Subject: Small graduated culture tube with cap

We supply hospital and university laboratories. They grow cultures and keep small samples in single-use tubes, and want a graduated culture tube whose cap lets a culture breathe in the incubator, then closes liquid-tight for carrying. We plan on 20 million a year.

The tube must be a normal 12 x 75 mm type: 75 mm long and 12.0 to 12.4 mm across over its top 10 mm. It goes into rack holes of 12.7 to 13 mm at a 19 mm pitch, and into hard centrifuge adapters with a 6.35 mm radius floor. It must survive 1,400 x g with 4 mL inside.

Users read volumes from 1 to 4 mL in 0.1 mL steps, within 3 %, through the wall and with the tube closed. The contents are water-based. Closed tubes are stored at -20 °C and warmed to 37 °C, and mustn't leak when inverted.

People handle hundreds a day in gloves. Closing or opening should take no more than 40 N. A 10 N knock mustn't close a breathing tube, and lifting a filled tube by its cap mustn't part them. Users should feel which state it is in.

Our contractor sterilises the packed tubes by irradiation at 25 kGy. We aim for 3 euro cents per capped tube, before sterile packing.

Our manufacturer is a general medical plastics house. It extrudes, thermoforms, blow moulds, injection moulds, welds, prints and assembles, and buys in tooling, glass, rubber, film and machined parts.

## Design

**What the use asks of the tube**

The 12 x 75 format fixes the outside, so I can only choose how the room inside is shared. Three loads matter. In the centrifuge, a 3.4 g capped tube with 4 g of sample presses on its tip with 0.0074 kg x 1,400 x 9.81 = 102 N. A thumb puts up to 40 N on the cap. The third load is air, trapped when the tube is closed, then warmed to 37 °C or squeezed as the sample freezes.

**One cap with two resting places**

A screw cap could breathe when backed off. But a thread 0.6 mm deep within 12.4 mm, over a 10.1 mm bore, leaves (12.4 - 1.2 - 10.1) / 2 = 0.55 mm of wall. It also needs a mould that opens sideways, and several turns from a gloved hand.

A plain slotted stopper could vent half-way in, but only friction would hold it there against a knock.

I choose a push-on cap with a definite stop for each state. Loose, it stands 3 mm above its sealed position, turns freely and has about 1.2 mm of vertical play. Sealed, it has none. That difference is what the user feels.

**A clear tube that still holds 4 mL under the cap**

Glass is clear, but costs more and breaks. Polypropylene is cloudy, and irradiation embrittles it. Medical polystyrene is clear, tolerates the dose and suits water-based samples. It is brittle, so the cap has to do the bending.

The wall is 1.04 mm from the dome to the lip, and both faces taper by 0.5 degrees a side so that the tube leaves its mould. With a 1.5 mm wall, only about 3.9 mL would fit under a plug at the same depth. As drawn, that line is 61.5 mm above the tip, and 4.8 mL fits under the sealed plug. The spare volume also gives freezing water room to expand.

The dome's outside has a radius of about 4.5 mm at the tip, so in a 6.35 mm adapter it bears there alone. I thicken the tip to 1.8 mm. The side wall has less to do: 55 mm of water at 1,400 x g gives 0.76 MPa, and 0.76 x 4.45 / 1.04 = 3.3 MPa of hoop stress.

**A scale that follows the bore**

Thirty-one ticks run from 1 to 4 mL. Each height is worked out from the inside volume, so the spacing closes from about 1.5 mm at the bottom to 1.3 mm at the top. Three lengths separate whole, half and tenth millilitres.

Printed ticks would need accurate register on every tube. I mould them instead, 0.3 mm wide and 0.05 mm deep, so their heights come from the same tool as the bore. Numerals and a writing patch, which aren't in the model yet, are to be printed afterwards, where register matters less.

**Standing loose and breathing**

The tube has a lip 12.4 mm across and 2.5 mm high. Inside the cap's skirt are six catches, with crests on a 12.1 mm circle. Their steep lower flanks, 60 degrees from the axis, stand on the lip's top edge. I estimate that it takes about 27 N to push them past.

Below them, six pads have crests on 12.22 mm. They snap over the lip when the cap is fitted, then keep it from lifting off. Continuous rings would also hold the cap, but the one standing on the lip would close the air path. Here gas passes between the pads and catches. The narrowest ring, between lip and skirt, is 0.29 mm wide and leaves about 9 mm² open.

**Sealing without splitting the mouth**

A flat gasket on the rim would be a third piece, and would need a lasting axial clamp. I seal radially with a ring plug on the cap. Its bead is 10.3 mm across and sits where the bore is 10.05 mm, so it is 0.25 mm tight on the diameter. The seal closes before the cap's top ring lands on the rim.

The plug's lower end is free and can give. If it takes all the squeeze, its hoop stress is 2.5 % x 200 MPa = 5 MPa. Balanced across 0.95 mm of plug and 1.04 mm of tube, that puts about 5 MPa into the polystyrene. A chamfer 0.5 mm wide leads the bead in.

The cap is low-density polyethylene. Polypropylene is about six times as stiff, and would raise the snap force in proportion, far past 40 N. Polyethylene also stays tough at -20 °C.

When the cap is sealed, the catches lie under the lip, with long 12-degree ramps facing up so that a thumb can free them. The thumb pushes under a 16.4 mm flange, which stands 0.8 mm proud of the skirt. Six shallow ribs give grip. The cap is 14 mm high, so the sealed flange stops at 62 mm, just above the 4 mL tick.

**Two mouldings for twenty million**

Extruded tube would need its end closed in a second step, and blow moulding doesn't control the bore that seals and measures. Both pieces are injection moulded. At an assumed 10 s cycle, a 32-cavity tool makes 11,500 pieces an hour, so 20 million take about 1,740 hours.

The tube is gated at the dome's tip, so the melt runs evenly round the long core, and parted at the lip, away from the sealing bore. The flat rim takes a stripper ring.

The cap's walls are mostly 0.8 mm, with a 1 mm top ring. It is gated on the button and parted under the flange. Pads and catches stand about 0.44 mm proud inside and are stripped off the core, which soft polyethylene allows. The core's centre must draw back first so that the plug can bend inward and free its bead.

Nothing in the product is bought ready-made; resin, ink and packing are.

**Putting it together**

Mould both pieces, print the tube, and support it upright. Push the cap straight down until the pads pass the lip and the catches stand on it. Then pack and irradiate. The tubes ship loose-capped.

**Check against the request**

- **12 x 75 format:** met at nominal size; moulded tubes are to be tested. The length is 75 mm and the top 10 mm measures 12.0 to 12.4 mm. That leaves no room for error at either limit, so the tool should be cut slightly small at the lip and slightly large on the body. The lip clears a 12.7 mm hole by 0.3 mm.
- **19 mm pitch:** met for upright tubes, with 2.6 mm between the flanges. Leaning tubes touch once each flange shifts 1.3 mm; that must be worked out from the rack's plate heights.
- **4 mL, readable when closed:** met for the ticks at eye level; the numerals must still be drawn. The flange clears the top tick by about 0.4 mm, but starts to hide it from about 10 degrees above.
- **3 % accuracy:** to be tested. An error of 0.05 mm on a 9.4 mm bore costs 1.1 %.
- **Breathing:** met, through about 9 mm²; the air isn't filtered.
- **Feeling the state:** to be tested in gloves. The cap has about 1.2 mm of play when loose and none when sealed.
- **10 N knock and 40 N limit:** the limit isn't yet met at high friction; the knock is to be tested. I estimate 21 to 35 N to seal and 17 to 32 N to open, depending on friction. A cap 0.1 mm off size could have a loose stop of 12 or 44 N, so its diameters must hold to about 0.05 mm. Even then, high friction gives 35 + (44 - 27) / 2 = 43.5 N, a miss, and polyethylene is softer at 37 °C, where a knock may come. The catches' overlap and flanks must be reworked for both before release.
- **Lifting by the cap:** to be tested. The filled tube weighs 0.07 N, and the pads should hold at least 3 N.
- **Leak-tight from -20 to 37 °C:** to be tested. About 0.3 bar on 79 mm² lifts with 2.4 N, against an estimated hold of 11 N when warm. Freezing is harder on the cap: 4 mL of water swells by about 0.36 mL and squeezes the 0.93 mL of air to 0.57 mL, which gives about 0.7 bar and 5.5 N at -20 °C. Near 70 °C the air can lift the cap, so hotter tubes must be left loose.
- **1,400 x g:** to be tested. I estimate under 30 MPa inside the tip, against a strength of 40 MPa or more. An adapter deeper than 62 mm would catch the sealed flange and pull on the cap, so the buyer must confirm the depth.
- **Irradiation:** both materials suit it; to be tested on packed tubes.
- **20 million a year:** met for moulding at the assumed cycle, in 1,740 of the year's 8,760 hours; printing and capping rates aren't worked out yet.
- **3 cents:** not costed; resin, machine time, tooling, printing and capping must be added up first. Two mouldings, no gasket, thin walls and moulded ticks serve it.

Two trade-offs remain. Polystyrene rules out solvents and autoclaving. The moulded ticks are a 0.05 mm undercut in a straight draw; if they scuff on release, they will have to be printed.

design.py (build123d, millimetres) builds the pieces and their assembly, and ends with product, the parts list, where each made piece names the folder of its shop programs. Its other words: bodies: what moves as one, the first standing still; joints: a tree, each at 0 in the pose drawn; holds_by: the pair that keeps a setting, or hand, or load; flexible: thin and springy; stops: copies that meet at the end of a range; order: each copy with the way it comes from, and how far; show: about six seconds of the product at work; stands: false if it is held, hung or bolted down; comes_out: pulls right out; tube: a soft hose that may be pinched shut; bends: pressed aside as the other moves; yearly: how many are made in a year; spec: the ratings, loads, sizes and flows of such a product.

FILE: design.py
"""Graduated culture tube, 5 mL to the brim and 4 mL capped; its cap sits loose to vent, and snaps down to seal."""

from math import pi, radians, tan

from build123d import *


# Tube; z from the tip of the dome
TUBE_LENGTH = 75
TUBE_D, TUBE_D_HEIGHT = 12, 65  # 12x75 standard: 12 to 12.4 from there up, for rack and rotor holes of 12.7 to 13
BORE_D = 10.1  # at the mouth: the sealing face
TUBE_TAPER = tan(radians(0.5))
DOME_HEIGHT = 6.5
DOME_STEP = 0.1  # the faint ring where dome and wall meet
TIP_WALL = 1.8  # at the gate, where the spinning tube bears on its adapter
LIP_D, LIP_HEIGHT, LIP_EDGE = 12.4, 2.5, 0.2  # stiffens the mouth and holds the cap
LEAD_IN = 0.5  # width of the chamfers in the mouth and the skirt
LEAD_DEPTH = LEAD_IN / tan(radians(30))

# Graduation, in microlitres; the ticks are aligned at their right ends
MARKS = range(1000, 4001, 100)
TICK_ARCS = {1000: 48, 500: 35, 100: 24}  # degrees round the tube: whole, half and tenth millilitres
TICK_END = max(TICK_ARCS.values()) / 2
TICK_WIDTH = 0.3
TICK_DEPTH = 0.05
SCALE_TURN = -54  # the way the scale faces, from +x

# Cap; z from the underside of the flange
CAP_HEIGHT = 14
CAP_D, CAP_EDGE = 14.5, 0.7  # at the top
CAP_WALL = 0.8
CEILING = CAP_HEIGHT - 1  # underside of the top ring
CAP_DRAFT = tan(radians(0.6))
FLANGE_D, FLANGE_HEIGHT = 16.4, 0.6
COLLAR_D, COLLAR_HEIGHT = 15.9, 1
BLEND = 0.2
RIBS, RIB_CIRCLE, RIB_TOP = 6, 14, 12.8
RIB_FOOT_R, RIB_TOP_R, RIB_END = 0.65, 0.5, 0.4
PAD_Z, PAD_LENGTH, PAD_R = 5.2, 8, 0.55  # a spindle, more than half sunk in the skirt
PAD_CREST_D = LIP_D - 0.18  # slides over the lip and keeps the loose cap on
GROOVE_D, GROOVE_EDGE = 8.5, 0.5
GROOVE_DEPTH, GROOVE_DRAFT = 1.2, tan(radians(5))
BUTTON_D = 4.6
DISH_D, DISH_DEPTH = 3.2, 0.25
PIP_D, PIP_FOOT_D = 1.2, 1.5  # the gate
PLUG_D, PLUG_LENGTH = BORE_D - 0.1, 3.3
BEAD_D, BEAD_HEIGHT = BORE_D + 0.2, 1.2  # the seal, at the plug's end: 0.25 tight where it sits
CATCH_ARC = 12  # a catch above each pad stands on the lip to vent, and locks under it when sealed
CATCH_D, CATCH_EDGE = LIP_D - 0.3, 0.1  # over the crests, and their radius
CATCH_STOP, CATCH_RAMP = 60, 12  # lower and upper flank, in degrees from the axis

# The cap sits loose: its catches stand on the lip's edge, and the tube breathes between them and round the plug
SEAL_STROKE = 3  # down from there, until the top ring lands on the rim
CAP_OFF = 12  # up from there, until the skirt is clear of the tube
CAP_Z = TUBE_LENGTH + SEAL_STROKE - CEILING


def tube_r(z):
    return TUBE_D / 2 - (TUBE_D_HEIGHT - z) * TUBE_TAPER


def bore_r(z):
    return BORE_D / 2 - (TUBE_LENGTH - z) * TUBE_TAPER


def skirt_r(z):
    return CAP_D / 2 + (CAP_HEIGHT - z) * CAP_DRAFT


def level(microlitres):
    """Height of the liquid: half an ellipsoid in the dome, and a cone above it."""
    r = bore_r(DOME_HEIGHT)
    in_dome = 2 / 3 * pi * r**2 * (DOME_HEIGHT - TIP_WALL)
    surface_r = (r**3 + 3 * TUBE_TAPER * (microlitres - in_dome) / pi) ** (1 / 3)
    return DOME_HEIGHT + (surface_r - r) / TUBE_TAPER


def make_tube():
    dome_r, ring_z = tube_r(DOME_HEIGHT) - DOME_STEP, DOME_HEIGHT + 2 * DOME_STEP
    lip_r, lip_z = LIP_D / 2 - LIP_HEIGHT * TUBE_TAPER, TUBE_LENGTH - LIP_HEIGHT
    throat_z = TUBE_LENGTH - LEAD_DEPTH
    tick_r = (TICK_WIDTH**2 / 4 + TICK_DEPTH**2) / (2 * TICK_DEPTH)
    with BuildPart() as tube:
        # Dome, tapered wall, lip and chamfered mouth
        with BuildSketch(Plane.XZ) as section:
            with BuildLine():
                EllipticalCenterArc((0, DOME_HEIGHT), dome_r, DOME_HEIGHT, start_angle=270, arc_size=90)
                Polyline(
                    (dome_r, DOME_HEIGHT),
                    (tube_r(ring_z), ring_z),
                    (tube_r(lip_z), lip_z),
                    (lip_r, lip_z + LIP_EDGE),
                    (LIP_D / 2, TUBE_LENGTH),
                    (bore_r(throat_z) + LEAD_IN, TUBE_LENGTH),
                    (bore_r(throat_z), throat_z),
                    (bore_r(DOME_HEIGHT), DOME_HEIGHT),
                )
                EllipticalCenterArc((0, DOME_HEIGHT), bore_r(DOME_HEIGHT), DOME_HEIGHT - TIP_WALL, start_angle=270, arc_size=90)
                Line((0, 0), (0, TIP_WALL))
            make_face()
            fillet(section.vertices().sort_by(Axis.X)[-3:], LIP_EDGE)
            fillet(section.vertices().sort_by_distance((bore_r(throat_z), throat_z))[0], LEAD_IN)
        revolve(axis=Axis.Z)

        # Ticks: shallow, round-bottomed and matt
        for mark in MARKS:
            arc = next(degrees for step, degrees in TICK_ARCS.items() if mark % step == 0)
            z = level(mark)
            with BuildSketch(Plane.XZ.rotated((0, 0, TICK_END - arc))), Locations((tube_r(z) - TICK_DEPTH + tick_r, z)):
                Circle(tick_r)
            revolve(axis=Axis.Z, revolution_arc=arc, mode=Mode.SUBTRACT)
    return tube.part


def make_cap():
    floor_z, plug_z = CAP_HEIGHT - GROOVE_DEPTH, CEILING - PLUG_LENGTH
    button_r, groove_r = BUTTON_D / 2 + GROOVE_DEPTH * GROOVE_DRAFT, GROOVE_D / 2 - GROOVE_DEPTH * GROOVE_DRAFT
    # The catch's crest lies where its lower flank touches the lip's rounded edge
    crest_r = CATCH_D / 2 + CATCH_EDGE
    touch_z = CEILING - SEAL_STROKE - LIP_EDGE + (LIP_EDGE + CATCH_EDGE) * tan(radians(CATCH_STOP / 2))
    crest_z = touch_z + (LIP_D - CATCH_D) / 2 / tan(radians(CATCH_STOP))
    root_r = skirt_r(crest_z) - CAP_WALL + BLEND

    with BuildPart() as rib:
        Cone(RIB_FOOT_R, RIB_TOP_R, RIB_TOP - FLANGE_HEIGHT, align=(Align.CENTER, Align.CENTER, Align.MIN))
        fillet(rib.edges().sort_by(Axis.Z)[-1], RIB_END)

    with BuildPart() as pad:
        with BuildSketch(Plane.XZ):
            with BuildLine():
                side = ThreePointArc((0, -PAD_LENGTH / 2), (PAD_R, 0), (0, PAD_LENGTH / 2))
                Line(side @ 0, side @ 1)
            make_face()
        revolve(axis=Axis.Z)

    with BuildPart() as catch:
        with BuildSketch(Plane.XZ.rotated((0, 0, -CATCH_ARC / 2))):
            with BuildLine():
                crest = CenterArc((crest_r, crest_z), CATCH_EDGE, 180 - CATCH_RAMP, CATCH_RAMP + CATCH_STOP)
                ramp = PolarLine(crest @ 0, root_r - (crest @ 0).X, 90 - CATCH_RAMP, length_mode=LengthMode.HORIZONTAL)
                stop = PolarLine(crest @ 1, root_r - (crest @ 1).X, CATCH_STOP - 90, length_mode=LengthMode.HORIZONTAL)
                Line(ramp @ 1, stop @ 1)
            make_face()
        revolve(axis=Axis.Z, revolution_arc=CATCH_ARC)

    with BuildPart() as cap:
        # Skirt with its two-tier flange
        with BuildSketch(Plane.XZ) as outside:
            Polygon(
                (0, 0),
                (FLANGE_D / 2, 0),
                (FLANGE_D / 2 - FLANGE_HEIGHT * CAP_DRAFT, FLANGE_HEIGHT),
                (COLLAR_D / 2, FLANGE_HEIGHT),
                (COLLAR_D / 2 - (COLLAR_HEIGHT - FLANGE_HEIGHT) * CAP_DRAFT, COLLAR_HEIGHT),
                (skirt_r(COLLAR_HEIGHT), COLLAR_HEIGHT),
                (CAP_D / 2, CAP_HEIGHT),
                (0, CAP_HEIGHT),
                align=None,
            )
            flange, collar = outside.vertices().group_by(Axis.Y)[1:3]
            fillet([flange.sort_by(Axis.X)[-1], *collar], BLEND)
            fillet(outside.vertices().sort_by_distance((CAP_D / 2, CAP_HEIGHT))[0], CAP_EDGE)
        revolve(axis=Axis.Z)

        # Grip ribs
        with Locations((0, 0, FLANGE_HEIGHT)), PolarLocations(RIB_CIRCLE / 2, RIBS, start_angle=180 / RIBS):
            add(rib.part)

        with BuildSketch(Plane.XZ) as hollow:
            with BuildLine():
                bead = ThreePointArc((PLUG_D / 2, plug_z), (BEAD_D / 2, plug_z + BEAD_HEIGHT / 2), (PLUG_D / 2, plug_z + BEAD_HEIGHT))
                Polyline(
                    bead @ 0,
                    (PLUG_D / 2 - CAP_WALL, plug_z),
                    (groove_r, floor_z - CAP_WALL),
                    (button_r - CAP_WALL, floor_z - CAP_WALL),
                    (BUTTON_D / 2 - CAP_WALL, CAP_HEIGHT - DISH_DEPTH - CAP_WALL),
                    (0, CAP_HEIGHT - DISH_DEPTH - CAP_WALL),
                    (0, 0),
                    (skirt_r(LEAD_DEPTH) - CAP_WALL + LEAD_IN, 0),
                    (skirt_r(LEAD_DEPTH) - CAP_WALL, LEAD_DEPTH),
                    (skirt_r(CEILING) - CAP_WALL, CEILING),
                    (PLUG_D / 2, CEILING),
                    bead @ 1,
                )
            make_face()
            fillet([v for v in hollow.vertices() if 0 < v.X < button_r], GROOVE_EDGE)
            fillet([v for v in hollow.vertices() if v.X > button_r and v.Y > LEAD_DEPTH], BLEND)
        revolve(axis=Axis.Z, mode=Mode.SUBTRACT)

        # Groove round the button
        with BuildSketch(Plane.XZ) as groove:
            Polygon((button_r, floor_z), (groove_r, floor_z), (GROOVE_D / 2, CAP_HEIGHT), (BUTTON_D / 2, CAP_HEIGHT), align=None)
            fillet(groove.vertices().group_by(Axis.Y)[0], GROOVE_EDGE)
        revolve(axis=Axis.Z, mode=Mode.SUBTRACT)
        fillet(cap.edges().group_by(Axis.Z)[-1].sort_by(SortBy.RADIUS)[:2], GROOVE_EDGE)

        # Dish in the button, round the gate's pip
        with BuildSketch(Plane.XZ):
            Polygon((PIP_D / 2, CAP_HEIGHT), (PIP_FOOT_D / 2, CAP_HEIGHT - DISH_DEPTH), (DISH_D / 2, CAP_HEIGHT), align=None)
        revolve(axis=Axis.Z, mode=Mode.SUBTRACT)

        # Pads between the ribs; gas passes between them
        with Locations((0, 0, PAD_Z)), PolarLocations(PAD_CREST_D / 2 + PAD_R, RIBS):
            add(pad.part)

        # Catches: a steep flank stops the loose cap, and a long ramp holds the sealed one
        with PolarLocations(0, RIBS):
            add(catch.part)
    return cap.part


if __name__ == "__main__":
    assembly = Compound(children=[
        Location((0, 0, 0), (0, 0, SCALE_TURN)) * make_tube(),  # Tube-1
        Location((0, 0, CAP_Z)) * make_cap(),  # Cap-1
    ])

# Where the fingers go
BODY = [-tube_r(level(MARKS[-1])), 0, level(MARKS[-1])]
SKIRT = [skirt_r(CAP_HEIGHT / 2), 0, CAP_Z + CAP_HEIGHT / 2]
TOP_RING = [(CAP_D + GROOVE_D) / 4, 0, CAP_Z + CAP_HEIGHT]
ON_CAP = {"joint": "cap.slide", "grip": "Cap-1", "hold": "Tube-1", "by": [["Cap-1", "Tube-1"]], "source": "worked"}
IN_RACK = {"mate": "12x75 hole", "grip": "Tube-1", "at": BODY, "source": "worked"}

product = {
    "name": "5 mL graduated culture tube with two-position cap",
    "yearly": 20_000_000,
    "pieces": {
        "Tube": {"folder": "tube", "material": "PS medical", "finish": "clear"},
        "Cap": {"folder": "cap", "material": "LDPE", "finish": "translucent white plastic", "flexible": True},
    },
    "bodies": {"tube": ["Tube-1"], "cap": ["Cap-1"]},
    # Catches and plug hold the cap where it is sealed, and the pads where it is raised; loose, it rests and turns freely
    "joints": [{"name": "cap", "type": "turn-slide", "on": "tube", "moves": "cap", "at": [0, 0, TUBE_LENGTH], "axis": [0, 0, 1],
                "range": {"slide": [-SEAL_STROKE, CAP_OFF]}, "comes_out": True, "holds_by": ["Cap-1", "Tube-1"]}],
    "stops": [{"joint": "cap.slide", "at": -SEAL_STROKE, "between": ["Cap-1", "Tube-1"]}],
    "bends": [["Cap-1", "Tube-1"]],
    "order": [{"put": ["Tube-1"]}, {"put": ["Cap-1"], "from": [0, 0, 1], "travel": CAP_OFF}],
    "show": [
        {"move": {"cap.slide": CAP_OFF}, "seconds": 1.5},  # off, to fill
        {"move": {"cap.slide": 0}, "seconds": 1.5},  # loose, to vent
        {"move": {"cap.slide": -SEAL_STROKE}, "seconds": 1.5},  # sealed
        {"move": {"cap.slide": 0}, "seconds": 1.5},  # loose again
    ],
    "stands": False,
    "spec": {
        "size": [FLANGE_D, FLANGE_D, CAP_Z + CAP_HEIGHT],
        "grams": 3.4,
        "mates": [["Tube-1", "12x75"]],
        "wetted": ["Tube-1", "Cap-1"],
        "meets": ["water"],
        "range_c": [-20, 70],  # near the top of it, trapped air lifts a sealed cap, which is the relief
        "rcf": 1400,  # in a round-bottomed adapter
        "loads": [{"on": "Cap-1", "newtons": 40, "way": [0, 0, -1], "at": TOP_RING}],
        # The pressure covers that of the air which the plug traps over 4 mL, warmed to 37 C
        "flows": [{"of": "air", "bar": 0.35, "in": [0, 0, level(MARKS[-1])], "out": [0, LIP_D / 2, CAP_Z + BLEND],
                   "open": {"cap.slide": 0}, "shut": {"cap.slide": -SEAL_STROKE}}],
        "acts": [
            {"act": "tube from hole", **IN_RACK, "curve": [[0, 0.035], [50, 0.035]]},
            {"act": "pull loose cap off", "from": 0, "to": CAP_OFF, "at": SKIRT, **ON_CAP,
             "curve": [[0, 0], [1.2, 0], [1.9, 3], [3, 5], [4, 5.7], [4.9, 3.7], [6.1, 0], [CAP_OFF, 0]]},
            {"act": "refit cap loose", "from": CAP_OFF, "to": 0, "at": SKIRT, **ON_CAP,
             "curve": [[CAP_OFF, 0], [6.2, 0], [5.5, 3.4], [4.3, 5.4], [2.8, 4.3], [1.2, 0], [0, 0]]},
            {"act": "push cap", "from": 0, "to": -SEAL_STROKE, "at": TOP_RING, **ON_CAP,
             "curve": [[0, 0], [-0.2, 27], [-0.35, 9], [-0.7, 9], [-1.15, 25], [-2.3, 24], [-2.5, 18], [-2.9, 18], [-SEAL_STROKE, 27]]},
            {"act": "tube into hole", **IN_RACK, "curve": [[0, -0.075], [50, -0.075]]},
            {"act": "unseal cap", "from": -SEAL_STROKE, "to": 0, "at": SKIRT, **ON_CAP,
             "curve": [[-SEAL_STROKE, 13], [-2.4, 24], [-2.2, 21], [-1.4, 21], [-0.9, 9], [-0.3, 9], [-0.1, -7], [0, 0]]},
        ],
    },
}
